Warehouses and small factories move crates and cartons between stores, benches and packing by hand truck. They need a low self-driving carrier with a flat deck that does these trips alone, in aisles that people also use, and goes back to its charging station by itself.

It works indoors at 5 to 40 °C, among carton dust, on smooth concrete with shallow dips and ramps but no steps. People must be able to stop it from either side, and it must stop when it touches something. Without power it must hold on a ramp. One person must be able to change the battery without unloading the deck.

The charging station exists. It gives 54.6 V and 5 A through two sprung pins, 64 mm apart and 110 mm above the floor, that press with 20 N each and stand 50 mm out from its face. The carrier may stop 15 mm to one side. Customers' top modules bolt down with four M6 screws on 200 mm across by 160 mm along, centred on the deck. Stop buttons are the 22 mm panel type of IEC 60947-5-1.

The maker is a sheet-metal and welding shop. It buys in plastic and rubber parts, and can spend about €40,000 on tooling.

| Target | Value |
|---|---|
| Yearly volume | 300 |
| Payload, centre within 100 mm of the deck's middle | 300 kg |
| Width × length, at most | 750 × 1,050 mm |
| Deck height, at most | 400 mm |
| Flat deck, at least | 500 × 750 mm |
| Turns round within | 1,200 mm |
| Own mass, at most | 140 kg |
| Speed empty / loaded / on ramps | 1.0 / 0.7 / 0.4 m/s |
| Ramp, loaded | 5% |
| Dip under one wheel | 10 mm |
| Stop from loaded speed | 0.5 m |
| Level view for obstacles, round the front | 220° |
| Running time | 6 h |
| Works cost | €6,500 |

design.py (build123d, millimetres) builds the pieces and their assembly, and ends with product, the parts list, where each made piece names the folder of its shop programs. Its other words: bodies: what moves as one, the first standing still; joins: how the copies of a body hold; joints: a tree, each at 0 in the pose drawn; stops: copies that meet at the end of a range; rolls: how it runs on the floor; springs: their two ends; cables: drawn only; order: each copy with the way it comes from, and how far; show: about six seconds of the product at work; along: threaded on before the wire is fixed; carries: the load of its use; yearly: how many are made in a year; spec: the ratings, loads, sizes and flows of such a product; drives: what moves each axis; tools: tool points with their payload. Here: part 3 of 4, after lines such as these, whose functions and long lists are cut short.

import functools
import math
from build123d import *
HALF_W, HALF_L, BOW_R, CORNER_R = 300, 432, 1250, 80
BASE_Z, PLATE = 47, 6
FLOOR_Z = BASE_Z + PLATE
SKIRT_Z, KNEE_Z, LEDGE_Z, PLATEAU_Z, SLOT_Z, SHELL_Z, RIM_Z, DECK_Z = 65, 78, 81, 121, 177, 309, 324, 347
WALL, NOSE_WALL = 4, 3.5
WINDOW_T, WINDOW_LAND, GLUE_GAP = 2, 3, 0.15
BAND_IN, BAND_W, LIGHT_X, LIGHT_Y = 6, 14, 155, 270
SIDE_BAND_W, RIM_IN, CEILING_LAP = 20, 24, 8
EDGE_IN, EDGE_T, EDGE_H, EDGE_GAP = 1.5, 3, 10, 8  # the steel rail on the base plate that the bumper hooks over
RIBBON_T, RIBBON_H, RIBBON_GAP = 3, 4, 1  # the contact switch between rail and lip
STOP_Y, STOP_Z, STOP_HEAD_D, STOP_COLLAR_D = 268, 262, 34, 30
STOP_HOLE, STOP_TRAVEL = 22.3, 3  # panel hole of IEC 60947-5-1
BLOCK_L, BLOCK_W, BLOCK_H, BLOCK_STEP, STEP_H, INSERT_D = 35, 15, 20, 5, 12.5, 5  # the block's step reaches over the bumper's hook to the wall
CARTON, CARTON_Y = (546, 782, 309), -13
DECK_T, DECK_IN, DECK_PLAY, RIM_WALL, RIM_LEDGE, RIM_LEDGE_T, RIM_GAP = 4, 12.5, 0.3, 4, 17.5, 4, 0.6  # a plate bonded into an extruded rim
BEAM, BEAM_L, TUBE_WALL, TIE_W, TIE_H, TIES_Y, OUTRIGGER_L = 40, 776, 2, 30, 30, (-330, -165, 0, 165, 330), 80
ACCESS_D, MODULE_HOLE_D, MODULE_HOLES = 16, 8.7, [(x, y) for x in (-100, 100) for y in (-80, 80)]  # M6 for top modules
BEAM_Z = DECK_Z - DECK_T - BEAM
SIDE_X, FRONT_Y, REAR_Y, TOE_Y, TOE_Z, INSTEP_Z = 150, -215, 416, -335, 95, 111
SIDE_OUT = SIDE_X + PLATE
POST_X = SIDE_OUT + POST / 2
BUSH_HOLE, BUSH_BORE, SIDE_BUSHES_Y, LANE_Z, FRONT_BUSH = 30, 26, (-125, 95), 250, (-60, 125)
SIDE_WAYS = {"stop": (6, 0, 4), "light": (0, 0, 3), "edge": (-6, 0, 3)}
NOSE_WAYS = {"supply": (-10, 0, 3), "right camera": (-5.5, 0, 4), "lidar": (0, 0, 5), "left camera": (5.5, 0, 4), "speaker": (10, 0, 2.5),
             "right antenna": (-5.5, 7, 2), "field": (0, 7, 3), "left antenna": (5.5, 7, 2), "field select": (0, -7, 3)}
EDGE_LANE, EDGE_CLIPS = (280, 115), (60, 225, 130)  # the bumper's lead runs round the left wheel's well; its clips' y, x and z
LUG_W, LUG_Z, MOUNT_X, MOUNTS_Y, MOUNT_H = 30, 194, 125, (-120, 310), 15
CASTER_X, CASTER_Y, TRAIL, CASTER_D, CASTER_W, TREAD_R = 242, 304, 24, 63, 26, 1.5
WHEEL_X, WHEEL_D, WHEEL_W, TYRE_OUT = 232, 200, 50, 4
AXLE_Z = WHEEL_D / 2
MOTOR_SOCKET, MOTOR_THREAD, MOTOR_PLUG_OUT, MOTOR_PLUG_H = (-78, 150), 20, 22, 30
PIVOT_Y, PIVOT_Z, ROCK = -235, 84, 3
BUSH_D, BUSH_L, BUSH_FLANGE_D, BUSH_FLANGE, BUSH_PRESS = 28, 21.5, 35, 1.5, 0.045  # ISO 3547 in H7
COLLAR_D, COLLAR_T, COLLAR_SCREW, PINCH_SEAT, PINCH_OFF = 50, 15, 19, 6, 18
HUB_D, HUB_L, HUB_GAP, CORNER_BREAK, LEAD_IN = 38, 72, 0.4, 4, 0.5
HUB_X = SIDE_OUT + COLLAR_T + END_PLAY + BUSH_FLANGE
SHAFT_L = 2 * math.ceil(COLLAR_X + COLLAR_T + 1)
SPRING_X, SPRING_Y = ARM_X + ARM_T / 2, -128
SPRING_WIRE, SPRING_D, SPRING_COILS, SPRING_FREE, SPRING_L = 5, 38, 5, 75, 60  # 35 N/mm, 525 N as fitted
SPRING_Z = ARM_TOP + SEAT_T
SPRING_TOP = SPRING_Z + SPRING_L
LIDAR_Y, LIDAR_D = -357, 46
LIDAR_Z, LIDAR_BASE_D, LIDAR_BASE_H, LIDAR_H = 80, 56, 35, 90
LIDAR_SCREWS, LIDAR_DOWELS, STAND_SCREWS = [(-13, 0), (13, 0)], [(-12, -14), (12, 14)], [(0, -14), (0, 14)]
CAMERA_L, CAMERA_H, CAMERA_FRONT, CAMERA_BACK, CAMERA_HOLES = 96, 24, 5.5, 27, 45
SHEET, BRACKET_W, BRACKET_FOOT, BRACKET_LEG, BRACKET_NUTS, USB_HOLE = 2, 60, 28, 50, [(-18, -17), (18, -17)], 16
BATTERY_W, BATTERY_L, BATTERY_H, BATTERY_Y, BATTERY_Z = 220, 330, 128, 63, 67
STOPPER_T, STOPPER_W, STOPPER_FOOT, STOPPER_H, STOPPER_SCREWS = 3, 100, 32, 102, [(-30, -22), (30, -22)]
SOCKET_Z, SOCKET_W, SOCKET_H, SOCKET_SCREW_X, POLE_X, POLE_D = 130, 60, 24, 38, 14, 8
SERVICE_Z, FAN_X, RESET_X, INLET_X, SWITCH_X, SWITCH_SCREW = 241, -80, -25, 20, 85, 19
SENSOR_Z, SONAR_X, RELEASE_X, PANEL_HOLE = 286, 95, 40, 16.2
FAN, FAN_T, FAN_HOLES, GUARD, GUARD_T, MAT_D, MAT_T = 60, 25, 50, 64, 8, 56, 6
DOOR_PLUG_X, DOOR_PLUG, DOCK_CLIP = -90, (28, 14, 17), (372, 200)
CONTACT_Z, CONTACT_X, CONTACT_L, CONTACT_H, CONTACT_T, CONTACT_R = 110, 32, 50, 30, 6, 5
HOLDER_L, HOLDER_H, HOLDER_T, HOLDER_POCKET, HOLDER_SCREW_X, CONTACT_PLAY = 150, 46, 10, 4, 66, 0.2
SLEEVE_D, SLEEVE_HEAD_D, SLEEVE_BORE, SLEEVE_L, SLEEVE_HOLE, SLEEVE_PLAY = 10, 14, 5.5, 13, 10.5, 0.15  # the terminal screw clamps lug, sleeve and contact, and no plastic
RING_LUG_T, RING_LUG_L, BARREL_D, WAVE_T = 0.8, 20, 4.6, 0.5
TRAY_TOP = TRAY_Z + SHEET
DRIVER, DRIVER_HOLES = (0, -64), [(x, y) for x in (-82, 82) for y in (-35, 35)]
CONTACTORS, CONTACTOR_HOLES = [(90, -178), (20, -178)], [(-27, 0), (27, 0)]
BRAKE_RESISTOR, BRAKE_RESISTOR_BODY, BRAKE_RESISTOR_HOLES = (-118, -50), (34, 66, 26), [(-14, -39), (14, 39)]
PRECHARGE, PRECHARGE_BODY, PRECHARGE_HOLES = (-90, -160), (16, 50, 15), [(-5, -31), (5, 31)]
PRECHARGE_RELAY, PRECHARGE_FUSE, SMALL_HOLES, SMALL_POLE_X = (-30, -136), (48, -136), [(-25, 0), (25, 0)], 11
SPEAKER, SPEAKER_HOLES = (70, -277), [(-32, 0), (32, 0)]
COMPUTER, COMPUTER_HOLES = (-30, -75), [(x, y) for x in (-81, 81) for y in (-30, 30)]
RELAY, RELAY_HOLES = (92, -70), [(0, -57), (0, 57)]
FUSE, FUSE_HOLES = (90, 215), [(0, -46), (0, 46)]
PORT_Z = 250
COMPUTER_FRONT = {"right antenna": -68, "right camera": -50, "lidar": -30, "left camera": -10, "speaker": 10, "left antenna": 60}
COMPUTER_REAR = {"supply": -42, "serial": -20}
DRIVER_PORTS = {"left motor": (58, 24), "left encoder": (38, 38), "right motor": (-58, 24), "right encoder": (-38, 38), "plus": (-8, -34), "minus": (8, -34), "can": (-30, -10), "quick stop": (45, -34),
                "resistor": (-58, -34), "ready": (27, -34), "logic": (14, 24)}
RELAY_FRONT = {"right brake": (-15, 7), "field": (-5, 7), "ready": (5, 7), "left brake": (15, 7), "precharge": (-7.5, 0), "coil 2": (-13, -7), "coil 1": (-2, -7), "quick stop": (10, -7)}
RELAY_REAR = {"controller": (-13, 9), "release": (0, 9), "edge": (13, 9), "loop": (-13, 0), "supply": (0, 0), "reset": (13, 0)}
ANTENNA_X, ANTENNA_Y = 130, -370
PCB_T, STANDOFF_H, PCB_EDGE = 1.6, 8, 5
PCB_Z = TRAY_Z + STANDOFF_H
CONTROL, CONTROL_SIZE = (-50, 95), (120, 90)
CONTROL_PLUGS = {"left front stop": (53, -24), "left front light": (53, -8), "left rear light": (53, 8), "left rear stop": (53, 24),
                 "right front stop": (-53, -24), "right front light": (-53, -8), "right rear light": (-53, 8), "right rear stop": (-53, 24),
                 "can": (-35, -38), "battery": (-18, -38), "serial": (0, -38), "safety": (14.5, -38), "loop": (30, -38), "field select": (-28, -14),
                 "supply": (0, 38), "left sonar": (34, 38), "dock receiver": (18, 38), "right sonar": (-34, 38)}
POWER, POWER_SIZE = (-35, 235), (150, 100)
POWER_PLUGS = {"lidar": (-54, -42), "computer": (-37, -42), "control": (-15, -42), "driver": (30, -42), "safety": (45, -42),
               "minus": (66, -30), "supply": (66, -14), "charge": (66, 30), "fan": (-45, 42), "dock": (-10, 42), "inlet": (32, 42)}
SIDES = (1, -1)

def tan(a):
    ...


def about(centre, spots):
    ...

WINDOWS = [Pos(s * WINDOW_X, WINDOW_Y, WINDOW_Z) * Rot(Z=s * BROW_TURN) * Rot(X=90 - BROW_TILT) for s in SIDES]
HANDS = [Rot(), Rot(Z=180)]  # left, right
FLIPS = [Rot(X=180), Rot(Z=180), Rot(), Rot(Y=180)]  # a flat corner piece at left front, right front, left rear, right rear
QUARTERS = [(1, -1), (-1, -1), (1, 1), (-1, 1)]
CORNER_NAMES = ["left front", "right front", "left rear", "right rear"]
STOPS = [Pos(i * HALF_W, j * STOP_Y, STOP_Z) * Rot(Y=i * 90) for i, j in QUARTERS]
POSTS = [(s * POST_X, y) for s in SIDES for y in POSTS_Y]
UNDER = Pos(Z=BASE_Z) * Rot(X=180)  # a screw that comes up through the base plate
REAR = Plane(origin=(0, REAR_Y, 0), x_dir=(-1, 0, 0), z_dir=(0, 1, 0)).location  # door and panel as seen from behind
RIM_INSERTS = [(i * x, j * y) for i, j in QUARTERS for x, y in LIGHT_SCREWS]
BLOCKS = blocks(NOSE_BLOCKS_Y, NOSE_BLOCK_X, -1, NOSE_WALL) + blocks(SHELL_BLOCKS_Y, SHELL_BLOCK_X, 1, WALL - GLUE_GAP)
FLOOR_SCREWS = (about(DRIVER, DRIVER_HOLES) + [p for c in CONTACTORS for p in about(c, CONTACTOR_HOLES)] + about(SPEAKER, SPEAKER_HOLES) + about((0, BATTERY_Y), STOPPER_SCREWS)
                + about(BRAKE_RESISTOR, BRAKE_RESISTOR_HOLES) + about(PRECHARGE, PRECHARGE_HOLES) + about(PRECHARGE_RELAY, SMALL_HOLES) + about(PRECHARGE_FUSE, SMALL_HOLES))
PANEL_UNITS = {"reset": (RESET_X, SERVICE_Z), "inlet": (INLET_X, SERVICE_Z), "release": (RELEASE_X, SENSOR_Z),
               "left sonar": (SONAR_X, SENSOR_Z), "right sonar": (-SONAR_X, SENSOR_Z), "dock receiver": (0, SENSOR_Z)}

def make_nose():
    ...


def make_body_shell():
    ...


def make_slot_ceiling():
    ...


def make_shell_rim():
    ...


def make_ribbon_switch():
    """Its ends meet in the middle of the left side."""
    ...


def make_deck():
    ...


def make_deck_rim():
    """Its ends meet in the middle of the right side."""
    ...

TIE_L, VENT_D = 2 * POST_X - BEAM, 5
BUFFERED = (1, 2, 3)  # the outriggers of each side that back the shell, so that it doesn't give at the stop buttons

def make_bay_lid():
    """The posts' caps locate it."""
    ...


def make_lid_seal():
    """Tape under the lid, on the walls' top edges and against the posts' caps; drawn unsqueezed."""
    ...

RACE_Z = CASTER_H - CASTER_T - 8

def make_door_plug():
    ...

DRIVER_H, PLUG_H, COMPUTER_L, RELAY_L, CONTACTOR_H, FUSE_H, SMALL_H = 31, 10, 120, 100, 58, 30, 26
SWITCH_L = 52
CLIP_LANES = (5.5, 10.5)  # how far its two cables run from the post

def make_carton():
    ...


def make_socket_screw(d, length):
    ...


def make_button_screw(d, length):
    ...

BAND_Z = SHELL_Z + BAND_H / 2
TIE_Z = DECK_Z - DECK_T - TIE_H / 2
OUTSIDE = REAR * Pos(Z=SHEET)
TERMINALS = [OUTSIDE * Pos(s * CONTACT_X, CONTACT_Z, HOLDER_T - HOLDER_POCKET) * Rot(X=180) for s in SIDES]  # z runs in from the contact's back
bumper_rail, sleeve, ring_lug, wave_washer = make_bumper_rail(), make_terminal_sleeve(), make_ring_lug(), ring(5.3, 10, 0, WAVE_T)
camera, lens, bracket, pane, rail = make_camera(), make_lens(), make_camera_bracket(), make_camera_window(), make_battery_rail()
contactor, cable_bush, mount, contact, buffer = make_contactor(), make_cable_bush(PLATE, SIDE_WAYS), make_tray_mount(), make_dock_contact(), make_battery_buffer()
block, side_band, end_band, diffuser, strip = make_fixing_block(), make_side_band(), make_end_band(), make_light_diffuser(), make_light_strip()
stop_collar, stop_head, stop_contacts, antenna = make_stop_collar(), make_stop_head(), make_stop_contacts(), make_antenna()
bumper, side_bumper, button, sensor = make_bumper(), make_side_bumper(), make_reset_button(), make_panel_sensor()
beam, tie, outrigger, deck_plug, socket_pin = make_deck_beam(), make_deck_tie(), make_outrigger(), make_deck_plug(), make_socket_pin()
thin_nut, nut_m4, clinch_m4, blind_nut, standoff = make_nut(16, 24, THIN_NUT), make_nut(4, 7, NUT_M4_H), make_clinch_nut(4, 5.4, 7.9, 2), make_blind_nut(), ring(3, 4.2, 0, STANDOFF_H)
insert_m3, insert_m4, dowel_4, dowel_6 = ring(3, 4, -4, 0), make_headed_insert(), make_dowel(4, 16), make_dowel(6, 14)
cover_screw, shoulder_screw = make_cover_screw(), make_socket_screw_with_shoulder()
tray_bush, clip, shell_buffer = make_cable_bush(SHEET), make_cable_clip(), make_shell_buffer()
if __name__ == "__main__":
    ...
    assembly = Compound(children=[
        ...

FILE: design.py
        *[OUTSIDE * Pos(s * CONTACT_X, CONTACT_Z, HOLDER_T - HOLDER_POCKET) * contact for s in SIDES],  # Dock contact
        *[place * sleeve for place in TERMINALS],  # Terminal sleeve
        *[place * Pos(Z=SLEEVE_L) * ring_lug for place in TERMINALS],  # Ring lug
        *[place * Pos(Z=SLEEVE_L + RING_LUG_T) * wave_washer for place in TERMINALS],  # Terminal washer
        *[place * Pos(Z=SLEEVE_L + RING_LUG_T + WAVE_T) * make_button_screw(5, 20) for place in TERMINALS],  # Terminal screw
        *[REAR * Pos(s * HOLDER_SCREW_X, CONTACT_Z) * Rot(X=180) * make_button_screw(4, 12) for s in SIDES],  # Holder screw
        REAR * Pos(-DOOR_PLUG_X, CONTACT_Z) * make_door_plug(),  # Door plug-1
        Pos(Z=BEAM_Z - SHEET) * make_bay_lid(),  # Bay lid-1
        Pos(Z=BEAM_Z - SHEET) * make_lid_seal(),  # Lid seal-1
        *[hand * bumper for hand in HANDS],  # Bumper
        *[hand * Pos(HALF_W) * side_bumper for hand in HANDS],  # Side bumper
        Location() * make_ribbon_switch(),  # Ribbon switch-1
        Location() * make_nose(),  # Nose-1
        *[place * Pos(Z=-WINDOW_T) * pane for place in WINDOWS],  # Camera window
        Location() * make_body_shell(),  # Body shell-1
        Pos(Z=SLOT_Z) * make_slot_ceiling(),  # Slot ceiling-1
        Pos(Z=SHELL_Z - WALL) * make_shell_rim(),  # Shell rim-1
        *[place * Pos(Z=FLOOR_Z) * block for place in BLOCKS],  # Fixing block
        *[place * Pos(Z=FLOOR_Z + BLOCK_H) * insert_m4 for place in BLOCKS],  # Block insert
        *[place * UNDER * cover_screw for place in BLOCKS],  # Cover screw
        *[hand * Pos(HALF_W - BAND_IN - SIDE_BAND_W / 2, 0, BAND_Z) * side_band for hand in HANDS],  # Side band
        *[hand * Pos(Z=BAND_Z) * end_band for hand in HANDS],  # End band
        *[Pos(Z=BAND_Z) * flip * diffuser for flip in FLIPS],  # Light diffuser
        *[Pos(Z=BAND_Z) * flip * strip for flip in FLIPS],  # Light strip
        *[Pos(x, y, SHELL_Z) * insert_m3 for x, y in RIM_INSERTS],  # Rim insert
        *[Pos(x, y, RIM_Z) * make_button_screw(3, 20) for x, y in RIM_INSERTS],  # Light screw
        *[place * stop_collar for place in STOPS],  # Stop button collar
        *[place * stop_head for place in STOPS],  # Stop button head
        *[place * Pos(Z=-WALL) * stop_contacts for place in STOPS],  # Stop contact block
        *[Pos(s * ANTENNA_X, ANTENNA_Y, SLOT_Z + WALL) * antenna for s in SIDES],  # Antenna
        Pos(Z=DECK_Z) * make_deck(),  # Deck-1
        Pos(Z=DECK_Z) * make_deck_rim(),  # Deck rim-1
        *[Pos(s * POST_X, 0, BEAM_Z) * beam for s in SIDES],  # Deck beam
        *[Pos(-TIE_L / 2, y, TIE_Z) * Rot(Y=90) * tie for y in TIES_Y],  # Deck tie
        *[Pos(s * (POST_X + BEAM / 2), y, TIE_Z) * Rot(Y=s * 90) * outrigger for s in SIDES for y in TIES_Y],  # Outrigger
        *[Pos(s * (POST_X + BEAM / 2 + OUTRIGGER_L), TIES_Y[k], TIE_Z) * Rot(Y=s * 90) * shell_buffer for s in SIDES for k in BUFFERED],  # Shell buffer
        *[Pos(x, y, DECK_Z - DECK_T) * Rot(X=180) * blind_nut for x, y in MODULE_HOLES],  # Deck nut
        *[Pos(x, y, BEAM_Z + TUBE_WALL) * make_socket_screw(8, 12) for x, y in POSTS],  # Deck screw
        *[Pos(x, y, DECK_Z) * deck_plug for x, y in POSTS],  # Deck plug
        Pos(0, CARTON_Y, DECK_Z) * make_carton(),  # Carton-1
    ])


# ---- The product
def n(name, *numbers):
    """Copies by number: n("Post", 2) is one, n("Post", 1, 3) the first three."""
    return [f"{name}-{k}" for k in range(numbers[0], numbers[-1] + 1)]


def made(name, material, finish):
    return {name: {"folder": name.lower().replace(" ", "_"), "material": material, "finish": finish}}


def unit(bought, finish, grams, material=None, **more):
    return {"bought": bought, "finish": finish, "grams": grams, **({"material": material} if material else {}), **more}


def thread(d, pitch, a, b, male=False):
    return {"male": male, "d": d, "pitch": pitch, "from": list(a), "to": list(b)}


def put(copies, way=None, travel=30):
    return {"put": copies, "from": list(way), "travel": travel} if way else {"put": copies}


def group(name, steps):
    return {"group": name, "steps": steps}


def lead(d, finish, *points):
    """A cable on the chassis, along straight runs with bends of four diameters."""
    points = [Vector(p) for p in points]
    ways = [(b - a).normalized() for a, b in zip(points, points[1:])]
    through = [(points[0], ways[0])]
    for p, a, b in zip(points[1:], ways, ways[1:]):
        reach = 4 * d * tan(a.get_angle(b) / 2)
        through += [(p - a * reach, a), (p + b * reach, b)]
    through.append((points[-1], ways[-1]))
    through = [t for t, before in zip(through, [None] + through) if not before or (t[0] - before[0]).length > 0.5]
    return {"d": d, "finish": finish, "through": [["chassis", [round(v, 1) for v in p], [round(v, 3) for v in w]] for p, w in through]}


UP, DOWN, LEFT, RIGHT, AHEAD, BEHIND = (0, 0, 1), (0, 0, -1), (1, 0, 0), (-1, 0, 0), (0, -1, 0), (0, 1, 0)
HAND_NAMES = ("left", "right")
STEEL, ROCKER_STEEL, ALLOY = "mild steel S235", "structural steel S355", "aluminium 6061-T6"
BLACK, WHITE, DARK = "#2b2b2d paint", "#f4f4f4 plastic", "#252527 plastic"
HUB_MOTOR = "8 inch hub servo motor 200 x 50, 48 V 400 W, 40 N m peak, spring-applied brake 25 N m 24 V 10 W, 8192-line encoder, IP65"
CASTER = "low swivel caster 63 x 26, crowned tread, offset 24, ball bearings, 200 kg"
CAMERA = "stereo depth camera, USB 3, 5 V 2 W"
STOP_BUTTON = "emergency stop button 22 mm, latching"
CONNECTOR = "floating blind-mate battery connector 60 V 50 A, 2 poles and 4 data contacts"
MAIN_SWITCH = "rotary battery switch 60 V 63 A"
FAN_FILTER = "fan filter 60 mm, with snap-on guard and washable mat"

PANEL_THREAD = [thread(16, 1.5, (0, 0, 0), (0, 0, -18), male=True)]

pieces = {}
for name in ("Base plate", "Side plate", "Front bulkhead", "Rear bulkhead", "Post", "Post cap", "Caster web", "Caster pad", "Tray lug", "Spring bracket", "Bumper rail", "Deck", "Deck beam", "Deck tie", "Outrigger"):
    pieces |= made(name, STEEL, BLACK)
for name in ("Rocker arm", "Rocker hub", "Rocker pad", "Wheel carrier"):
    pieces |= made(name, ROCKER_STEEL, BLACK)
for name in ("Nose", "Body shell", "Slot ceiling", "Shell rim", "Fixing block"):
    pieces |= made(name, "ABS", WHITE)
for row in [("Deck rim", "aluminium 6063-T6", BLACK), ("Axle clamp", ROCKER_STEEL, "zinc steel"), ("Pivot shaft", "hardened shaft steel", "steel"), ("Lidar stand", ALLOY, "aluminium"),
            ("Traction spring", "spring steel", "zinc steel"), ("Spring cap", STEEL, "zinc steel"), ("Bay lid", "aluminium 5052-H32", "aluminium"), ("Terminal sleeve", "brass C360", "nickel"),
            ("Camera bracket", "steel DC01", "zinc steel"), ("Socket bracket", "steel DC01", "zinc steel"),
            ("Battery rail", "aluminium 6063-T6", "aluminium"), ("Electronics tray", "aluminium 5052-H32", "aluminium"),
            ("Service panel", "steel DC01", "#f4f4f4 paint"), ("Battery door", "steel DC01", "#f4f4f4 paint"),
            ("Contact holder", "acetal (POM)", DARK), ("Dock contact", "brass C260", "nickel"), ("Control board", "FR4", "green plastic"), ("Power board", "FR4", "green plastic"),
            ("Bumper", "rubber EPDM", "#333335 rubber"), ("Side bumper", "rubber EPDM", "#333335 rubber"),
            ("Camera window", "acrylic", "#101012 plastic"), ("Side band", "ABS", DARK), ("End band", "ABS", DARK), ("Light diffuser", "acrylic", "#66f0ff plastic")]:
    pieces |= made(*row)
pieces |= {name: {"bought": size} for size, names in {
    "ISO4762 M4x16": ["Lidar screw"], "ISO4762 M5x16": ["Collar screw"], "ISO4762 M6x12": ["Caster screw"], "ISO4762 M6x16": ["Pinch screw"],
    "ISO4762 M6x30": ["Clamp screw", "Spring screw"], "ISO4762 M8x12": ["Deck screw"],
    "ISO7380 M3x6": ["Camera screw", "Board screw"], "ISO7380 M3x20": ["Light screw"], "ISO7380 M4x8": ["Floor screw", "Tray screw", "Unit screw"],
    "ISO7380 M4x10": ["Switch screw", "Bracket screw"], "ISO7380 M4x12": ["Holder screw"], "ISO7380 M4x40": ["Fan screw"],
    "ISO7380 M5x8": ["Rear screw"], "ISO7380 M5x10": ["Buffer screw"], "ISO7380 M5x16": ["Base screw"], "ISO7380 M5x20": ["Terminal screw"],
    "ISO7089 M24": ["Spring seat"], "DIN137 M5": ["Terminal washer"], "ISO4032 M4": ["Fan nut"], "ISO4035 M16x1.5": ["Panel nut"], "ISO2338 4x16": ["Lidar dowel"], "ISO2338 6x14": ["Deck dowel"],
    "CLINCH M4": ["Bracket nut", "Tray nut"], "STANDOFF M3x8": ["Standoff"], "INSERT M3x4": ["Rim insert"],
}.items() for name in names}
pieces |= {
    "Motor axle": unit(HUB_MOTOR, "steel", 330, "steel"),
    "Motor stator": unit(HUB_MOTOR, "copper", 2500, "steel"),
    "Motor encoder": unit(HUB_MOTOR, "green plastic", 40),
    "Motor brake": unit(HUB_MOTOR, "blackened steel", 650, "steel"),
    "Brake disc": unit(HUB_MOTOR, "#6a5a48 plastic", 40),
    "Motor elbow": unit(HUB_MOTOR, DARK, 15),
    "Motor rotor": unit(HUB_MOTOR, BLACK, 1500, "steel"),
    "Motor magnets": unit(HUB_MOTOR, "nickel", 300, "steel"),
    "Motor cover": unit(HUB_MOTOR, BLACK, 330, "aluminium"),
    "Motor seal": unit(HUB_MOTOR, "black rubber", 8, "rubber NBR"),
    "Bearing inner ring": unit(HUB_MOTOR, "steel", 25, "steel"),  # 6005-2RS
    "Bearing outer ring": unit(HUB_MOTOR, "steel", 55, "steel"),
    "Tyre": unit(HUB_MOTOR, "#1c1c1e rubber", 650, "polyurethane"),
    "Caster plate": unit(CASTER, BLACK, 280, "steel"),
    "Caster fork": unit(CASTER, "#18181a paint", 220, "steel"),
    "Caster wheel": unit(CASTER, "#1c1c1e plastic", 220, "polyurethane on steel"),
    "Motor socket": unit("hybrid panel socket M23 with M20 x 1.5 thread, 3 poles 30 A and 10 signals", "nickel", 55, "brass",
                         threads=[thread(MOTOR_THREAD, 1.5, (0, 0, 0), (0, 0, -12), male=True), thread(23, 1, (0, 0, 13), (0, 0, 4), male=True)]),
    "Motor plug": unit("angled hybrid plug M23 with coupling nut, 3 poles 30 A and 10 signals", "nickel", 85, "brass", threads=[thread(23, 1, (0, 0, 5), (0, 0, 13))]),
    "Pivot bush": unit("PTFE-lined flanged bush ISO 3547 25 x 28 x 21.5", "bronze", 24, "bronze"),
    "Shaft collar": unit("mountable clamping collar 25 x 50 x 15", "blackened steel", 150, "steel",
                         threads=[thread(6, 1, (-1, PINCH_OFF, COLLAR_T / 2), (-14, PINCH_OFF, COLLAR_T / 2))] + [thread(5, 0.8, (s * COLLAR_SCREW, 0, 0), (s * COLLAR_SCREW, 0, COLLAR_T)) for s in SIDES]),
    "Bump stop": unit("rubber buffer 20 x 8, M6 x 6 stud", "black rubber", 9, "rubber NR", threads=[thread(6, 1, (0, 0, 0), (0, 0, -PLATE), male=True)]),
    "Ribbon switch": unit("sealed self-adhesive ribbon switch 4 x 3 for contact bumpers, 24 V, with 8k2 end resistor", "black rubber", 45, "rubber EPDM"),
    "Lidar": unit("single-plane lidar 905 nm, 25 m, Ethernet, protective-field output, two field-select inputs, 12 V 3 W", "#161618 plastic", 220,
                  threads=[thread(4, 0.7, (x, y, 0), (x, y, 8)) for x, y in LIDAR_SCREWS]),
    "Depth camera": unit(CAMERA, DARK, 95, threads=[thread(3, 0.5, (s * CAMERA_HOLES / 2, 0, -CAMERA_BACK), (s * CAMERA_HOLES / 2, 0, 6 - CAMERA_BACK)) for s in SIDES]),
    "Infrared lens": unit(CAMERA, "#4cc060 plastic", 1),
    "Colour lens": unit(CAMERA, "#7a5ad8 plastic", 1),
    "Battery": unit("LiFePO4 battery pack 48 V 20 Ah with BMS protection, thermistor and charge gauge on CAN", "#2a4f8f paint", 13000, "steel"),
    "Battery socket": unit(CONNECTOR, DARK, 35),
    "Socket pin": unit(CONNECTOR, "brass", 22, "brass"),
    "Socket screw": unit("shoulder screw 6 x 5, M4 x 4, with a wide head", "zinc steel", 5, "steel", threads=[thread(4, 0.7, (0, 0, 0), (0, 0, -4), male=True)]),
    "Ring lug": unit("insulated crimp ring lug M5 for 1.5 mm2, tinned", "nickel", 1, "copper"),
    "Door plug": unit("latching plug and socket on an adhesive base, 2-pole 60 V 10 A", DARK, 12, "PA6"),
    "Battery buffer": unit("rubber buffer 25 x 25, M5 female", "black rubber", 20, "rubber NR", threads=[thread(5, 0.8, (0, 0, 0), (0, 0, -10))]),
    "Servo driver": unit("two-channel servo driver 48 V, 2 x 15 A, 30 A peak, CAN, 24 V logic supply, quick-stop input, ready contact 2 A, brake chopper at 57 V", "#1d1d20 paint", 450, "aluminium"),
    "Contactor": unit("sealed DC contactor 50 A with mirror contact, coil 24 V 3 W", DARK, 190),
    "Brake resistor": unit("aluminium-housed resistor 5 ohm 100 W", "aluminium", 120, "aluminium"),
    "Precharge resistor": unit("aluminium-housed resistor 100 ohm 50 W", "aluminium", 35, "aluminium"),
    "Precharge relay": unit("flange-mounted relay 60 V DC 2 A with mirror contact, coil 24 V 1 W", DARK, 40),
    "Precharge fuse": unit("blade fuse 2 A 58 V in covered holder with M5 studs", DARK, 25),
    "Air filter": unit("washable dust filter 190 x 56 in a frame of magnet strip", DARK, 25, "ferrite magnet"),
    "Speaker": unit("loudspeaker 50 mm, 4 ohm 3 W", "blackened steel", 60),
    "Computer": unit("fanless navigation computer 12 V 20 W, Wi-Fi", "#55585c paint", 1100, "aluminium"),
    "Safety relay": unit("configurable two-channel safety relay 24 V 3 W: 8k2 edge input, field input with automatic restart, pulsed run input, monitored reset, instant, delayed and status outputs",
                         "#e8c020 plastic", 250),
    "Main fuse": unit("MIDI fuse 40 A 58 V in covered holder", DARK, 70),
    "Fan": unit("fan 60 x 25, 24 V 2 W", DARK, 65),
    "Fan filter": unit(FAN_FILTER, DARK, 14),
    "Filter mat": unit(FAN_FILTER, "#3a3a3c rubber", 1, "foam"),
    "Lid seal": unit("self-adhesive EPDM foam tape 12 x 8", "black rubber", 15, "foam"),
    "Main switch": unit(MAIN_SWITCH, DARK, 170, threads=[thread(4, 0.7, (s * SWITCH_SCREW, s * SWITCH_SCREW, 0), (s * SWITCH_SCREW, s * SWITCH_SCREW, -10)) for s in SIDES]),
    "Switch knob": unit(MAIN_SWITCH, "#d02830 plastic", 10),
    "Reset button": unit("piezo push button 16 mm, 24 V", "stainless steel", 20, threads=PANEL_THREAD),
    "Release button": unit("piezo push button 16 mm, 24 V, closed while held", "stainless steel", 20, threads=PANEL_THREAD),
    "Charge inlet": unit("panel socket 16 mm, 2-pole 60 V 7 A", "nickel", 20, threads=PANEL_THREAD),
    "Sonar": unit("ultrasonic range sensor 16 mm, 0.03 to 2 m, 5 V 0.1 W", DARK, 15, threads=PANEL_THREAD),
    "Dock receiver": unit("infrared docking receiver 16 mm, left and right beam, 5 V 0.1 W", DARK, 12, threads=PANEL_THREAD),
    "Stop button collar": unit(STOP_BUTTON, "#d8303a plastic", 12, threads=[thread(22, 1.5, (0, 0, 0), (0, 0, -16), male=True)]),
    "Stop button head": unit(STOP_BUTTON, "#d8303a plastic", 10),
    "Stop contact block": unit("plug-in contact block 2 NC 24 V with M22 ring nut", DARK, 30, threads=[thread(22, 1.5, (0, 0, 0), (0, 0, -14))]),
    "Light strip": unit("LED strip 10 mm, addressable RGB, 5 V 1.5 W", "#c8faff plastic", 6),
    "Antenna": unit("adhesive Wi-Fi antenna 2.4 and 5 GHz", DARK, 5),
    "Cable bush": unit("split snap-in sealing bush 30 for 6 mm plate, 3 cables", DARK, 5, "TPE"),
    "Nose bush": unit("split snap-in sealing bush 30 for 6 mm plate, 9 cables", DARK, 5, "TPE"),
    "Tray bush": unit("snap-in cable bush 30 x 26 for 2 mm sheet", DARK, 2, "PA6"),
    "Cable clip": unit("adhesive cable saddle 20 x 20", DARK, 2, "PA6"),
    "Shell buffer": unit("ribbed rubber end plug for tube 30 x 30 x 2", "black rubber", 18, "rubber EPDM"),
    "Deck plug": unit("flush rubber plug for a 16 mm hole", "#2b2b2d rubber", 1, "rubber EPDM"),
    "Deck nut": unit("blind self-clinching nut M6", "zinc steel", 6, "steel", threads=[thread(6, 1, (0, 0, -2.3), (0, 0, 9))]),
    "Block insert": unit("headed heat-set insert M4 x 8", "brass", 1, "brass", threads=[thread(4, 0.7, (0, 0, 1), (0, 0, -8))]),
    "Cover screw": unit("button head screw M4 x 25 with captive washer 13", "zinc steel", 4, "steel", threads=[thread(4, 0.7, (0, 0, 0), (0, 0, -24), male=True)]),
    "Tray mount": unit("rubber mount 15 x 15, M4 male and female", "black rubber", 8, "rubber NR",
                       threads=[thread(4, 0.7, (0, 0, 0), (0, 0, -PLATE), male=True), thread(4, 0.7, (0, 0, MOUNT_H), (0, 0, MOUNT_H - 7))]),
    "Carton": unit("carton, the sample load", "#e3d0ac paint", 1200, "card", prop=True),
}


def fixed_in_motor(k):
    return n("Motor axle", k) + n("Motor stator", k) + n("Motor encoder", k) + n("Motor brake", k) + n("Motor elbow", k) + n("Bearing inner ring", 2 * k - 1, 2 * k)


def turning_in_motor(k):
    return n("Motor rotor", k) + n("Motor magnets", k) + n("Motor cover", k) + n("Motor seal", k) + n("Brake disc", k) + n("Bearing outer ring", 2 * k - 1, 2 * k) + n("Tyre", k)


# The load's centre lies within 100 of the deck's middle. The rear casters stay down with 300 kg up to 290 ahead of it (240 in a stop), or with 115 kg set down 380 ahead.
# Spring and rocker put 330 N on each drive wheel, and 480 with 300 kg in the middle (435 with it 100 behind), which grip with 290 N.
# Past the lower buffer the carrier meets the base plate at 4.4 degrees, while the caster's pad is still 5 from the nose.
# The driver is limited to 1 m/s, 0.7 loaded and 0.4 on ramps. The brakes hold 25 N m each without power; the loaded robot asks 10 on a 5% ramp and 17 on 1:12.
bodies, joints, stops, springs, drives, wheels = {"chassis": n("Base plate", 1)}, [], [], [], [], []
for k, (hand, s) in enumerate(zip(HAND_NAMES, SIDES), 1):
    bodies[f"{hand} rocker"] = (n("Rocker arm", k) + n("Rocker hub", k) + n("Rocker pad", k) + n("Wheel carrier", k) + n("Pivot bush", 2 * k - 1, 2 * k) + n("Axle clamp", k)
                                + n("Spring seat", k) + n("Clamp screw", 4 * k - 3, 4 * k) + fixed_in_motor(k) + n("Caster plate", k) + n("Caster screw", 4 * k - 3, 4 * k))
    bodies[f"{hand} wheel"] = turning_in_motor(k)
    joints += [{"name": f"{hand} suspension", "type": "hinge", "on": "chassis", "moves": f"{hand} rocker", "at": [s * (HUB_X + HUB_L / 2), PIVOT_Y, PIVOT_Z], "axis": LEFT,
                "range": [-ROCK, ROCK], "holds_by": "load"},
               {"name": f"{hand} wheel", "type": "hinge", "on": f"{hand} rocker", "moves": f"{hand} wheel", "at": [s * WHEEL_X, 0, AXLE_Z], "axis": LEFT}]
    stops += [{"joint": f"{hand} suspension", "at": ROCK, "between": n("Rocker arm", k) + n("Bump stop", k + 2)},
              {"joint": f"{hand} suspension", "at": -ROCK, "between": n("Wheel carrier", k) + n("Bump stop", k)}]
    springs.append({"copy": f"Traction spring-{k}", "from": [f"{hand} rocker", [s * SPRING_X, SPRING_Y, SPRING_Z]], "to": ["chassis", [s * SPRING_X, SPRING_Y, SPRING_TOP]]})
    drives.append({"joint": f"{hand} wheel", "by": n("Motor stator", k) + n("Motor rotor", k), "rated": 20, "peak": 40, "speed": 573, "brake": True})
    wheels.append([f"{hand} wheel", f"Tyre-{k}"])
for k, (corner, (i, j), base) in enumerate(zip(CORNER_NAMES, QUARTERS, ("left rocker", "right rocker", "chassis", "chassis")), 1):
    bodies |= {f"{corner} fork": n("Caster fork", k), f"{corner} caster": n("Caster wheel", k), f"{corner} stop": n("Stop button head", k)}
    joints += [{"name": f"{corner} swivel", "type": "hinge", "on": base, "moves": f"{corner} fork", "at": [i * CASTER_X, j * CASTER_Y, RACE_Z], "axis": UP},
               {"name": f"{corner} caster", "type": "hinge", "on": f"{corner} fork", "moves": f"{corner} caster", "at": [i * CASTER_X, j * (CASTER_Y + TRAIL), CASTER_D / 2], "axis": LEFT},
               {"name": f"{corner} stop", "type": "slide", "on": "chassis", "moves": f"{corner} stop", "at": [i * HALF_W, j * STOP_Y, STOP_Z], "axis": [-i, 0, 0], "range": [0, STOP_TRAVEL],
                "holds_by": n("Stop button head", k) + n("Stop button collar", k)}]
    wheels.append([f"{corner} caster", f"Caster wheel-{k}"])
bodies["switch knob"] = n("Switch knob", 1)
joints.append({"name": "main switch", "type": "hinge", "on": "chassis", "moves": "switch knob", "at": [SWITCH_X, REAR_Y, SERVICE_Z], "axis": BEHIND, "range": [0, 90],
               "holds_by": n("Switch knob", 1) + n("Main switch", 1)})


def joined(kind, copies, *others):
    return [[a, b, kind] for a in copies for other in others for b in other]


def paired(kind, copies, others):
    return [[a, b, kind] for a, b in zip(copies, others)]


# Frame, rockers and deck are MIG welded in jigs, the bumper's rails in stitches from inside; the covers' pieces are solvent cemented, windows, light strips and deck rim bonded.
# Screws in metal take threadlocker, except the terminal screws.
joins = joined("weld", n("Side plate", 1, 2) + n("Front bulkhead", 1) + n("Rear bulkhead", 1) + n("Post", 1, 6) + n("Caster web", 1, 2) + n("Bumper rail", 1, 2), n("Base plate", 1))
joins += joined("weld", n("Side plate", 1, 2), n("Front bulkhead", 1), n("Rear bulkhead", 1))
joins += paired("weld", n("Post cap", 1, 6), n("Post", 1, 6)) + paired("weld", n("Caster pad", 1, 2), n("Caster web", 1, 2))
for k in (1, 2):
    joins += joined("weld", n("Side plate", k), n("Post", 3 * k - 2, 3 * k), n("Post cap", 3 * k - 2, 3 * k), n("Tray lug", 2 * k - 1, 2 * k), n("Caster web", k), n("Caster pad", k))
    joins += joined("weld", n("Spring bracket", k), n("Side plate", k), n("Post", 3 * k - 2))
    joins += joined("weld", n("Deck beam", k), n("Deck tie", 1, 5), n("Outrigger", 5 * k - 4, 5 * k))
    joins += joined("weld", n("Rocker arm", k), n("Rocker hub", k), n("Rocker pad", k), n("Wheel carrier", k))
    joins += joined("press", n("Pivot bush", 2 * k - 1, 2 * k), n("Rocker hub", k)) + joined("snap", n("Cable bush", 2 * k - 1, 2 * k), n("Side plate", k))
joins += joined("weld", n("Deck beam", 1, 2) + n("Deck tie", 1, 5) + n("Outrigger", 1, 10), n("Deck", 1)) + joined("clamp", n("Shaft collar", 1, 4), n("Pivot shaft", 1))
# Dowels are m6 in H7, which may go in by hand; retaining compound holds them
joins += paired("press", n("Deck dowel", 1, 2), n("Post cap", 1) + n("Post cap", 5)) + joined("press", n("Lidar dowel", 1, 2), n("Lidar stand", 1))
joins += joined("snap", n("Nose bush", 1), n("Front bulkhead", 1)) + joined("snap", n("Tray bush", 1, 2), n("Electronics tray", 1))
joins += paired("press", n("Shell buffer", 1, 6), n("Outrigger", 2, 4) + n("Outrigger", 7, 9)) + joined("press", n("Deck plug", 1, 6), n("Deck", 1))
joins += paired("glue", n("Cable clip", 1, 5), n("Post", 1, 2) + n("Post", 4, 5) + n("Side plate", 2)) + joined("glue", n("Door plug", 1), n("Battery door", 1))
joins += joined("glue", n("Cable clip", 6, 7), n("Base plate", 1)) + joined("glue", n("Cable clip", 8), n("Side plate", 1)) + joined("glue", n("Lid seal", 1), n("Bay lid", 1))
# The deck's rim is bedded in elastic polyurethane adhesive, on bare, primed faces; its line of 0.3 takes up the 0.1 that aluminium grows more than steel
joins += joined("glue", n("Deck rim", 1), n("Deck", 1)) + joined("magnet", n("Air filter", 1), n("Base plate", 1))
# Self-clinching nuts and standoffs hold by the sheet that flows into their undercut, not by interference
joins += joined("press", n("Tray nut", 1, 8) + n("Standoff", 1, 8), n("Electronics tray", 1)) + joined("press", n("Deck nut", 1, 4), n("Deck", 1))
joins += joined("press", n("Bracket nut", 1, 2), n("Camera bracket", 1)) + joined("press", n("Bracket nut", 3, 4), n("Camera bracket", 2))
# Knurled inserts are melted in
joins += paired("press", n("Block insert", 1, 12), n("Fixing block", 1, 12)) + joined("press", n("Rim insert", 1, 8), n("Shell rim", 1))
joins += joined("glue", n("Fixing block", 1, 6) + n("Camera window", 1, 2), n("Nose", 1))
joins += joined("glue", n("Fixing block", 7, 12) + n("Slot ceiling", 1) + n("Shell rim", 1), n("Body shell", 1))
joins += joined("glue", n("Side band", 1, 2) + n("End band", 1, 2), n("Shell rim", 1)) + joined("glue", n("Antenna", 1, 2), n("Slot ceiling", 1))
# Each of the bumper's four lengths comes off by itself, and leaves the ribbon switch on the rail
# The ribbon switch holds by its own adhesive back; the light strips are bonded to their diffusers with clear, neutral-curing silicone
joins += joined("snap", n("Bumper", 1, 2) + n("Side bumper", 1, 2), n("Base plate", 1)) + joined("glue", n("Ribbon switch", 1), n("Bumper rail", 1, 2))
joins += paired("glue", n("Light strip", 1, 4), n("Light diffuser", 1, 4)) + joined("rests", n("Carton", 1), n("Deck", 1))


def rocker_steps(k, out, inward):
    off_shaft = SHAFT_L / 2 - HUB_X + BUSH_FLANGE + 1
    return [group(f"rocker {k}", [put(n("Rocker arm", k)), put(n("Rocker hub", k), out, 50), put(n("Rocker pad", k), out), put(n("Wheel carrier", k), BEHIND),
                                  put(n("Pivot bush", 2 * k - 1), inward), put(n("Pivot bush", 2 * k), out), put(n("Spring seat", k), UP, SPRING_L)]),
            {"put": [f"@rocker {k}"], "path": [[out[0] * off_shaft, 0, 0], [0, 0, 250]]}, put(n("Shaft collar", k + 2), out), put(n("Pinch screw", k + 2), UP), put(n("Motor socket", k), out),
            {"put": n("Traction spring", k), "path": [[0, 0, SPRING_FREE], [out[0] * 130, 0, 0]]},
            group(f"spring cap {k}", [put(n("Spring cap", k)), put(n("Bump stop", k + 2), DOWN)]), put([f"@spring cap {k}"], UP), put(n("Spring screw", 2 * k - 1, 2 * k), UP, 40)]


def drive_steps(k, out):
    return [put(fixed_in_motor(k) + turning_in_motor(k), UP, 300), put(n("Axle clamp", k), UP), put(n("Clamp screw", 4 * k - 3, 4 * k), UP, 40), put(n("Motor plug", k), out, 10)]


def camera_steps(k):
    out = Plane(WINDOWS[k - 1]).z_dir
    return [put(n("Camera bracket", k)), put(n("Bracket nut", 2 * k - 1, 2 * k), UP, 10),
            put(n("Depth camera", k) + n("Infrared lens", 2 * k - 1, 2 * k) + n("Colour lens", k), out), put(n("Camera screw", 2 * k - 1, 2 * k), -out, 15)]


def block_steps(first):
    return [step for k in range(first, first + 6) for step in (group(f"block {k}", [put(n("Fixing block", k)), put(n("Block insert", k), UP, 15)]), put([f"@block {k}"], DOWN))]


order = [
    put(n("Base plate", 1)), put(n("Side plate", 1, 2), UP), put(n("Front bulkhead", 1) + n("Rear bulkhead", 1), UP, 230),
    put(n("Caster web", 1, 2), UP, 240), put(n("Caster pad", 1, 2), UP, 200), put(n("Post", 1, 6), UP, 230), put(n("Post cap", 1, 6), UP), put(n("Tray lug", 1, 4), UP, 100),
    put(n("Spring bracket", 1), LEFT, 40), put(n("Spring bracket", 2), RIGHT, 40), put(n("Bumper rail", 1, 2), UP, 260),
    put(n("Deck dowel", 1, 2), UP), put(n("Cable bush", 1, 2), LEFT), put(n("Cable bush", 3, 4), RIGHT), put(n("Nose bush", 1), AHEAD),
    put(n("Cable clip", 1, 2) + n("Cable clip", 8), LEFT, 160), put(n("Cable clip", 3, 4), RIGHT, 160), {"put": n("Cable clip", 5), "path": [[40, 0, 0], [0, 0, 130]]},
    put(n("Cable clip", 6, 7), UP), put(n("Bump stop", 1, 2), UP),
    put(n("Shaft collar", 1), LEFT), put(n("Collar screw", 1, 2), RIGHT), put(n("Shaft collar", 2), RIGHT), put(n("Collar screw", 3, 4), LEFT),
    put(n("Pivot shaft", 1), LEFT, SHAFT_L), put(n("Pinch screw", 1, 2), UP),
    *rocker_steps(1, LEFT, RIGHT), *rocker_steps(2, RIGHT, LEFT),
    *[put(n("Caster plate", k) + n("Caster fork", k) + n("Caster wheel", k), DOWN, 60) for k in range(1, 5)], put(n("Caster screw", 1, 16), DOWN, 90),
    *drive_steps(1, LEFT), *drive_steps(2, RIGHT),
    group("lidar", [put(n("Lidar stand", 1)), put(n("Lidar dowel", 1, 2), UP), put(n("Lidar", 1), UP), put(n("Lidar screw", 1, 2), DOWN, 40)]), put(["@lidar"], UP),
    *[{"put": n("Battery rail", k), "path": [[-40 * s, 0, 0], [0, 0, 240]]} for k, s in enumerate(SIDES, 1)], put(n("Base screw", 1, 8), DOWN),
    *[step for k in (1, 2) for step in (group(f"camera {k}", camera_steps(k)), put([f"@camera {k}"], UP, 70))], put(n("Bracket screw", 1, 4), DOWN),
    group("socket", [put(n("Socket bracket", 1)), put(n("Battery socket", 1) + n("Socket pin", 1, 2), AHEAD, 40), put(n("Socket screw", 1, 2), AHEAD)]), put(["@socket"], UP, 240),
    put(n("Servo driver", 1) + n("Contactor", 1, 2) + n("Brake resistor", 1) + n("Precharge resistor", 1) + n("Precharge relay", 1) + n("Precharge fuse", 1) + n("Speaker", 1), UP, 240),
    put(n("Floor screw", 1, len(FLOOR_SCREWS)), UP),
    put(n("Tray mount", 1, 4), UP),
    group("tray", [put(n("Electronics tray", 1)), put(n("Tray nut", 1, 8) + n("Standoff", 1, 8), DOWN), put(n("Tray bush", 1, 2), UP),
                   put(n("Computer", 1) + n("Safety relay", 1) + n("Main fuse", 1) + n("Control board", 1) + n("Power board", 1), UP), put(n("Unit screw", 1, 8) + n("Board screw", 1, 8), UP)]),
    put(["@tray"], UP, 90), put(n("Tray screw", 1, 4), UP),
    put(n("Ribbon switch", 1), UP, 260), put(n("Bumper", 1, 2), UP, 260), put(n("Side bumper", 1, 2), UP, 260), put(n("Air filter", 1), DOWN),
    group("panel", [put(n("Service panel", 1)), put(n("Reset button", 1) + n("Release button", 1) + n("Charge inlet", 1) + n("Sonar", 1, 2) + n("Dock receiver", 1), BEHIND),
                    put(n("Panel nut", 1, len(PANEL_UNITS)), AHEAD), put(n("Fan", 1), AHEAD), put(n("Fan filter", 1) + n("Filter mat", 1), BEHIND),
                    put(n("Fan screw", 1, 4), BEHIND, 50), put(n("Fan nut", 1, 4), AHEAD), put(n("Main switch", 1) + n("Switch knob", 1), AHEAD, 40), put(n("Switch screw", 1, 2), BEHIND)]),
    put(["@panel"], BEHIND, 100), put(n("Rear screw", 1, 4), BEHIND), put(n("Battery", 1), BEHIND, 420),
    group("door", [put(n("Battery door", 1)), put(n("Contact holder", 1), BEHIND), put(n("Holder screw", 1, 2), AHEAD), put(n("Dock contact", 1, 2), BEHIND),
                   put(n("Terminal sleeve", 1, 2), AHEAD), put(n("Ring lug", 1, 2), AHEAD), put(n("Terminal washer", 1, 2), AHEAD), put(n("Terminal screw", 1, 2), AHEAD),
                   put(n("Battery buffer", 1, 2), AHEAD), put(n("Buffer screw", 1, 2), BEHIND), put(n("Door plug", 1), AHEAD)]),
    put(["@door"], BEHIND, 80), put(n("Rear screw", 5, 8), BEHIND),
    group("lid", [put(n("Bay lid", 1)), put(n("Lid seal", 1), DOWN)]), put(["@lid"], UP),
    group("nose", [put(n("Nose", 1)), *[put(n("Camera window", k), Plane(WINDOWS[k - 1]).z_dir) for k in (1, 2)], *block_steps(1)]), put(["@nose"], UP, 250),
    group("shell", [put(n("Body shell", 1)), put(n("Slot ceiling", 1), DOWN, 120), put(n("Antenna", 1, 2), UP, 130), put(n("Shell rim", 1), UP), put(n("Rim insert", 1, 8), UP),
                    put(n("Side band", 1, 2) + n("End band", 1, 2), UP), put(n("Light diffuser", 1, 4), UP), put(n("Light strip", 1, 4), UP), put(n("Light screw", 1, 8), UP), *block_steps(7),
                    *[step for k, (i, j) in enumerate(QUARTERS, 1) for step in (put(n("Stop button collar", k) + n("Stop button head", k), (i, 0, 0)), put(n("Stop contact block", k), (-i, 0, 0)))]]),
    put(["@shell"], UP, 260), put(n("Cover screw", 1, 12), DOWN),
    group("deck", [put(n("Deck", 1)), put(n("Deck nut", 1, 4), DOWN), put(n("Deck beam", 1, 2), DOWN), put(n("Deck tie", 1, 5) + n("Outrigger", 1, 10), DOWN, 50),
                   put(n("Deck rim", 1), DOWN, 50), put(n("Shell buffer", 1, 3), LEFT, 13), put(n("Shell buffer", 4, 6), RIGHT, 13)]),
    put(["@deck"], UP, 50), put(n("Deck screw", 1, 6), UP, 60), put(n("Deck plug", 1, 6), UP), put(n("Carton", 1), UP),
]

# Supply rails and what hangs on them
# 48 V, 40 A fuse: battery > socket > main fuse > main switch > contactor 1 > contactor 2 > servo driver; minus straight back. All that this fuse guards is 6 mm2.
# Precharge, across contactor 2: 2 A fuse > precharge relay > 100 ohm (0.55 A, and 30 W into a short); only its two inner leads are thin. The safety relay closes contactor 1
# and the precharge relay, 1 s later contactor 2, and then opens the precharge relay: after a stop both channels are open.
# Braking energy that the pack refuses goes through the driver's chopper into the 5 ohm resistor: 650 W at 57 V, 210 J a stop.
# 48 V, 5 A fuse on the power board, after the main switch: its three converters, behind a switch that opens at 61 V.
# Charging, 54.6 V 5 A, 10 A fuse on the power board, to the battery's side of the main switch: from the inlet or the dock contacts,
# each through two ideal diodes in series (0.25 W each, so no fan is needed), either of which keeps it dead.
# The control board reads the volts at both, and charge, current and temperature from the pack (CAN). It doesn't drive while the inlet is live.
# 24 V 2 A from the power board (1.5 A are drawn): safety relay, and from its outputs both contactors, the precharge relay and both brakes; the driver's logic and encoders; fan.
# The fan blows filtered air into the closed bay, and it leaves by the floor's slots behind the driver.
# 12 V 3 A from the power board: computer, lidar. The computer feeds both cameras (USB 3), the speaker and the antennas, and reads the lidar (Ethernet).
# 5 V 2 A from the power board: control board, four light strips, two rear sonars, dock receiver. The control board commands the driver (CAN) and answers the computer (serial).
# Each motor: one hybrid lead to its socket; from there three 1.5 mm2 silicone phases (15 A, 30 A peak) and the encoder and thermistor cable to the driver, the brake's pair to the safety relay.
# On the boards each pin-out has its own JST plug: VH 2 charging, XH 2 24 V, XA 2 12 V, XA 4 the 5 V lead between them, XH 3 lights, XH 4 stop loop, XH 5 safety relay,
# PH 3 CAN, PH 4 sonars, PH 5 USB, ZH 3 field select, ZH 4 dock receiver.
# Leads end in keyed plugs or ring lugs, and are tied into looms over the tray; the small plugs, most lugs, the studs' boots and the ties are left out
# Stop circuit: the four buttons' two NC channels, put in series on the control board, and the bumper's ribbon switch latch the safety relay.
# Its instant output makes the driver brake with 20 N m a wheel: loaded, from 0.7 m/s, 0.6 s and 0.22 m on the level, 1.1 s down 5%. After 1.2 s it drops brakes and contactors.
# It resets by its button only if the three mirror contacts, in the coil leads, have closed.
# The lidar's field doesn't latch: it gives the same quick stop and then the brakes, the contactors stay in, and the robot goes on 2 s after the field has cleared.
# The control board selects one of four fields (fast, loaded, turning, creeping up to a station), and reads from the relay whether the field or a latched stop holds it.
# Brakes: their 24 V passes the safety relay's contact and the driver's ready contact in series, and is given only while the control board pulses the relay's run input.
# So a driver trip, a loss of CAN or a hung controller sets them within 50 ms, and the controller parks on them for loading and waiting.
# With the contactors open, holding the release button bridges both and frees the brakes for pushing.
RED, MINUS, SIGNAL, DATA, PHASES = "#c02820 rubber", "black rubber", "#8a8d90 rubber", "#2f6fc0 rubber", "#e07818 rubber"
PLUG_Z, RISER_Y = PCB_Z + PCB_T + PLUG_H, FRONT_Y + 30
SOCKET_Y, STUD_Y, NUT_END_Y = BATTERY_Y - STOPPER_T - 14, REAR_Y - SWITCH_L, REAR_Y + SHEET - 24


def plug(centre, ports, name, z):
    return (centre[0] + ports[name][0], centre[1] + ports[name][1], z)


def control(name, z=PLUG_Z):
    return plug(CONTROL, CONTROL_PLUGS, name, z)


def power(name, z=PLUG_Z, dy=0):
    return plug(about(POWER, [(0, dy)])[0], POWER_PLUGS, name, z)


def driver(name, z=FLOOR_Z + DRIVER_H + PLUG_H, dx=0, dy=0):
    return plug(about(DRIVER, [(dx, dy)])[0], DRIVER_PORTS, name, z)


def relay(name, y=None):
    """A terminal of the safety relay, or the point in line with it at y."""
    ports, end = (RELAY_FRONT, -1) if name in RELAY_FRONT else (RELAY_REAR, 1)
    return (RELAY[0] + ports[name][0], RELAY[1] + end * (RELAY_L / 2 + 2) if y is None else y, PORT_Z + ports[name][1])


def from_panel(name, y):
    x, z = PANEL_UNITS[name]
    return [(x, NUT_END_Y, z), (x, y, z)]


def stud(k, dx, dy=0, z=FLOOR_Z + CONTACTOR_H):
    return (CONTACTORS[k][0] + dx, CONTACTORS[k][1] + dy, z)


def fuse(end, z=TRAY_TOP + FUSE_H):
    return (FUSE[0], FUSE[1] + 25 * end, z)


def computer(name):
    ports, end = (COMPUTER_FRONT, -1) if name in COMPUTER_FRONT else (COMPUTER_REAR, 1)
    return (COMPUTER[0] + ports[name], COMPUTER[1] + end * (COMPUTER_L / 2 + PLUG_H), PORT_Z)


def from_nose(name, y=RISER_Y):
    """Over the pivot shaft, through the front bulkhead's bush, and up behind it."""
    x, z = FRONT_BUSH[0] + NOSE_WAYS[name][0], FRONT_BUSH[1] + NOSE_WAYS[name][1]
    return [(x, PIVOT_Y - 10, z), (x, y, z), (x, y, 160)]


def small(centre, pole, z=FLOOR_Z + SMALL_H):
    return (centre[0] + pole * SMALL_POLE_X, centre[1], z)


def from_lidar(dx, dz, y):
    return [(dx, LIDAR_PORT_Y, LIDAR_PORT_Z + dz), (dx, y, LIDAR_PORT_Z + dz)]


def from_lug(k):
    return [tuple((TERMINALS[k] * Pos(RING_LUG_L + on, 0, SLEEVE_L + BARREL_D / 2)).position) for on in (0, 7)]


def to_computer(name, y=RISER_Y):
    x = computer(name)[0]
    return [(x, y, 215), (x, y, PORT_Z), computer(name)]


def camera_end(k):
    return [tuple((WINDOWS[k] * Pos(Z=-CAMERA_BACK - back)).position) for back in (6, 18)]


LIDAR_PORT_Y, LIDAR_PORT_Z = LIDAR_Y + LIDAR_BASE_D / 2 + 6, LIDAR_Z + 14
PRECHARGE_X, RESISTOR_Y = PRECHARGE[0] + PRECHARGE_BODY[0] / 2, BRAKE_RESISTOR[1] - BRAKE_RESISTOR_BODY[1] / 2
DOOR_LANE_Y, DOCK_LANE_X, DOOR_PLUG_END = REAR_Y - 13, 8 - SIDE_X, DOOR_PLUG_X + DOOR_PLUG[0] / 2
RIBBON_Z, EDGE_X, EDGE_Y, EDGE_Z = FLOOR_Z + RIBBON_H / 2, SIDE_OUT + CLIP_LANES[0], SIDE_BUSHES_Y[1] + SIDE_WAYS["edge"][0], FLOOR_Z + CLIP_LANES[0]
cables = [
    lead(5, RED, (POLE_X, SOCKET_Y, SOCKET_Z), (POLE_X, 20, SOCKET_Z), (POLE_X, 20, 175), (55, 20, 175), (55, 20, 280), fuse(-1, 280), fuse(-1)),
    lead(5, RED, fuse(1), fuse(1, 275), (SWITCH_X - 12, 290, 275), (SWITCH_X - 12, 335, SERVICE_Z), (SWITCH_X - 12, STUD_Y, SERVICE_Z)),
    lead(5, RED, (SWITCH_X + 12, STUD_Y, SERVICE_Z), (SWITCH_X + 12, 335, SERVICE_Z), (124, 295, SERVICE_Z), stud(0, 34, 0, SERVICE_Z), stud(0, 34, 0, 190), stud(0, 10, 0, 150), stud(0, 10)),
    lead(5, RED, stud(0, -10), stud(0, -10, 0, 135), stud(1, 10, 0, 135), stud(1, 10)),
    lead(5, RED, stud(1, -10), stud(1, -10, 0, 145), driver("plus", 145), driver("plus")),
    lead(5, MINUS, (-POLE_X, SOCKET_Y, SOCKET_Z - 1), (-POLE_X, -10, SOCKET_Z - 1), driver("minus", SOCKET_Z - 1), driver("minus")),
    lead(5, RED, (SWITCH_X + 12, STUD_Y + 4, SERVICE_Z + 4), (SWITCH_X + 12, STUD_Y + 4, 285), power("supply", 285), power("supply")),
    lead(5, RED, (SWITCH_X - 12, STUD_Y + 4, SERVICE_Z + 4), (SWITCH_X - 12, STUD_Y + 4, 270), power("charge", 270), power("charge")),
    lead(5, MINUS, (-POLE_X, SOCKET_Y, SOCKET_Z + 5), (-POLE_X, 25, SOCKET_Z + 5), (-POLE_X, 25, 188), (45, 30, 188), (45, 30, 270), power("minus", 270), power("minus")),
    lead(5, RED, stud(1, 10, 4, 107), stud(1, 10, 12, 107), small(PRECHARGE_FUSE, 1, 107), small(PRECHARGE_FUSE, 1)),
    lead(2.5, RED, small(PRECHARGE_FUSE, -1), small(PRECHARGE_FUSE, -1, 95), small(PRECHARGE_RELAY, 1, 95), small(PRECHARGE_RELAY, 1)),
    lead(2.5, RED, small(PRECHARGE_RELAY, -1), small(PRECHARGE_RELAY, -1, 95), (-68, -140, 95), (-68, -140, 63), (PRECHARGE_X, -140, 63)),
    lead(5, RED, (PRECHARGE_X, CONTACTORS[1][1], 63), stud(1, -55, 0, 63), stud(1, -55, 0, 107), stud(1, -14, 0, 107)),
    lead(3, SIGNAL, relay("precharge"), relay("precharge", -178), (relay("precharge")[0], -178, 176), small(PRECHARGE_RELAY, 0, 176), small(PRECHARGE_RELAY, 0)),
    lead(3, RED, (-114, RESISTOR_Y, 68), (-114, -96, 68), (-114, -96, 122), driver("resistor", 122, -3, 2), driver("resistor", dx=-3, dy=2)),
    lead(3, MINUS, (-122, RESISTOR_Y, 68), (-122, -101, 68), (-122, -101, 126), driver("resistor", 126, 3, -3), driver("resistor", dx=3, dy=-3)),
    lead(3.5, DATA, (0, SOCKET_Y, SOCKET_Z - 9), (0, 25, SOCKET_Z - 9), (-81, 25, SOCKET_Z - 9), (-81, 25, 258), control("battery", 258), control("battery")),
    lead(3.5, SIGNAL, relay("coil 1"), relay("coil 1", -191), stud(0, 0, -13)),
    lead(3.5, SIGNAL, relay("coil 2"), relay("coil 2", -191), stud(0, -11, -13, 200), stud(1, 0, -13, 200), stud(1, 0, -13)),
    lead(3, SIGNAL, relay("quick stop"), relay("quick stop", -160), (RELAY[0] + 10, -160, 182), driver("quick stop", 182), driver("quick stop")),
    lead(3, SIGNAL, relay("ready"), relay("ready", -172), (relay("ready")[0], -172, 168), driver("ready", 168), driver("ready")),

    lead(3, SIGNAL, (HALF_W - EDGE_IN + GLUE_GAP, 0, RIBBON_Z), (EDGE_LANE[0], 0, RIBBON_Z), (EDGE_LANE[0], 30, EDGE_Z), (*EDGE_LANE, EDGE_Z), (EDGE_X, EDGE_LANE[1], EDGE_Z),
         (EDGE_X, EDGE_LANE[1], 170), (172, EDGE_Y, 220), (172, EDGE_Y, LANE_Z), (135, EDGE_Y, LANE_Z), (135, 50, PORT_Z + 9), (135, 5, PORT_Z + 9), relay("edge", 5), relay("edge")),
    lead(3, SIGNAL, *from_lidar(4, 5, -305), (-45, -275, 128), *from_nose("field", -197), (-60, -197, 186), (RELAY[0] - 5, -197, 186), relay("field", -197), relay("field")),
    lead(3, SIGNAL, *from_lidar(-4, -5, -305), (-50, -272, 104), *from_nose("field select", -170), (-119, -170, 200), (-119, -170, 270), (-119, 55, 270),
         control("field select", 270), control("field select")),
    lead(4, SIGNAL, control("safety"), control("safety", PORT_Z + 9), (control("safety")[0], 5, PORT_Z + 9), relay("controller", 5), relay("controller")),
    lead(3, MINUS, power("driver"), power("driver", 277), (56, 32, 277), (56, 32, 160), driver("logic", 160), driver("logic")),
    lead(4, SIGNAL, control("loop"), control("loop", PORT_Z + 2), (control("loop")[0], 5, PORT_Z + 2), relay("loop", 5), relay("loop")),
    lead(3, MINUS, power("safety"), power("safety", 261), (RELAY[0], 60, 261), relay("supply", 30), relay("supply")),
    lead(3, SIGNAL, *from_panel("reset", 355), (RESET_X, 325, 261), (58, 300, 261), (58, 160, 261), (RELAY[0] + 13, 120, 261), (RELAY[0] + 13, 60, 261), relay("reset", 30), relay("reset")),
    lead(3, SIGNAL, *from_panel("release", 372), (60, 340, 290), (RELAY[0] + 13, 140, 290), (RELAY[0] + 13, 60, 275), relay("release", 15), relay("release")),
    lead(3, SIGNAL, *from_panel("left sonar", 380), (60, 365, 297), control("left sonar", 297), control("left sonar")),
    lead(3, SIGNAL, *from_panel("right sonar", 370), control("right sonar", SENSOR_Z), control("right sonar")),
    lead(3, SIGNAL, *from_panel("dock receiver", 370), control("dock receiver", SENSOR_Z), control("dock receiver")),
    lead(3.5, MINUS, power("computer"), power("computer", 272), (computer("supply")[0], 45, 272), (computer("supply")[0], 15, PORT_Z), computer("supply")),
    lead(4, MINUS, power("control"), power("control", 255), control("supply", 255), control("supply")),
    lead(3.5, DATA, control("serial"), control("serial", PORT_Z), computer("serial")),
    lead(3.5, DATA, control("can"), control("can", 252), (-89, 16, 252), (-89, 16, 190), driver("can", 190), driver("can")),
    lead(2.5, MINUS, (FAN_X + 28, REAR_Y - FAN_T, SERVICE_Z + 14), (FAN_X + 28, 350, SERVICE_Z + 14), power("fan", SERVICE_Z + 14), power("fan")),
    lead(3.5, MINUS, *from_panel("inlet", 345), power("inlet", 250, dy=45), power("inlet", 250), power("inlet")),
    lead(3, MINUS, *from_lug(0), (DOOR_PLUG_END + 7, DOOR_LANE_Y, CONTACT_Z - 2), (DOOR_PLUG_END, DOOR_LANE_Y, CONTACT_Z - 2)),
    lead(3, RED, *from_lug(1), (-18, DOOR_LANE_Y, CONTACT_Z + 12), (-45, DOOR_LANE_Y, CONTACT_Z + 12), (DOOR_PLUG_END + 7, DOOR_LANE_Y, CONTACT_Z + 4), (DOOR_PLUG_END, DOOR_LANE_Y, CONTACT_Z + 4)),
    lead(4.5, MINUS, (DOOR_PLUG_X - DOOR_PLUG[0] / 2, DOOR_LANE_Y, CONTACT_Z), (DOCK_LANE_X, DOOR_LANE_Y, CONTACT_Z),  # a loop beside the battery lets the door come off to be unplugged
         (DOCK_LANE_X, 300, CONTACT_Z), (DOCK_LANE_X, 300, 160), (DOCK_LANE_X, DOCK_CLIP[0], 160), (DOCK_LANE_X, DOCK_CLIP[0], 266), power("dock", 266, dy=35), power("dock", 266), power("dock")),
    lead(3, MINUS, *from_lidar(-11, 2, -310), (-62, -282, 116), *from_nose("supply"), (-125, RISER_Y, 190), (-125, RISER_Y, 264), (-125, 150, 264), power("lidar", 264), power("lidar")),
    lead(5, DATA, *from_lidar(10, -2, -300), (-48, -272, 116), *from_nose("lidar"), *to_computer("lidar")[1:]),
    lead(4, DATA, *camera_end(0), (55, -305, 80), (-38, -262, 112), *from_nose("left camera"), *to_computer("left camera")),
    lead(4, DATA, *camera_end(1), (-68, -300, 78), (-66, -268, 112), *from_nose("right camera"), *to_computer("right camera")),
    lead(2.5, MINUS, (SPEAKER[0] - 14, SPEAKER[1], FLOOR_Z + 17), (25, SPEAKER[1], FLOOR_Z + 17), (-35, -254, 112), *from_nose("speaker"), *to_computer("speaker")),
]
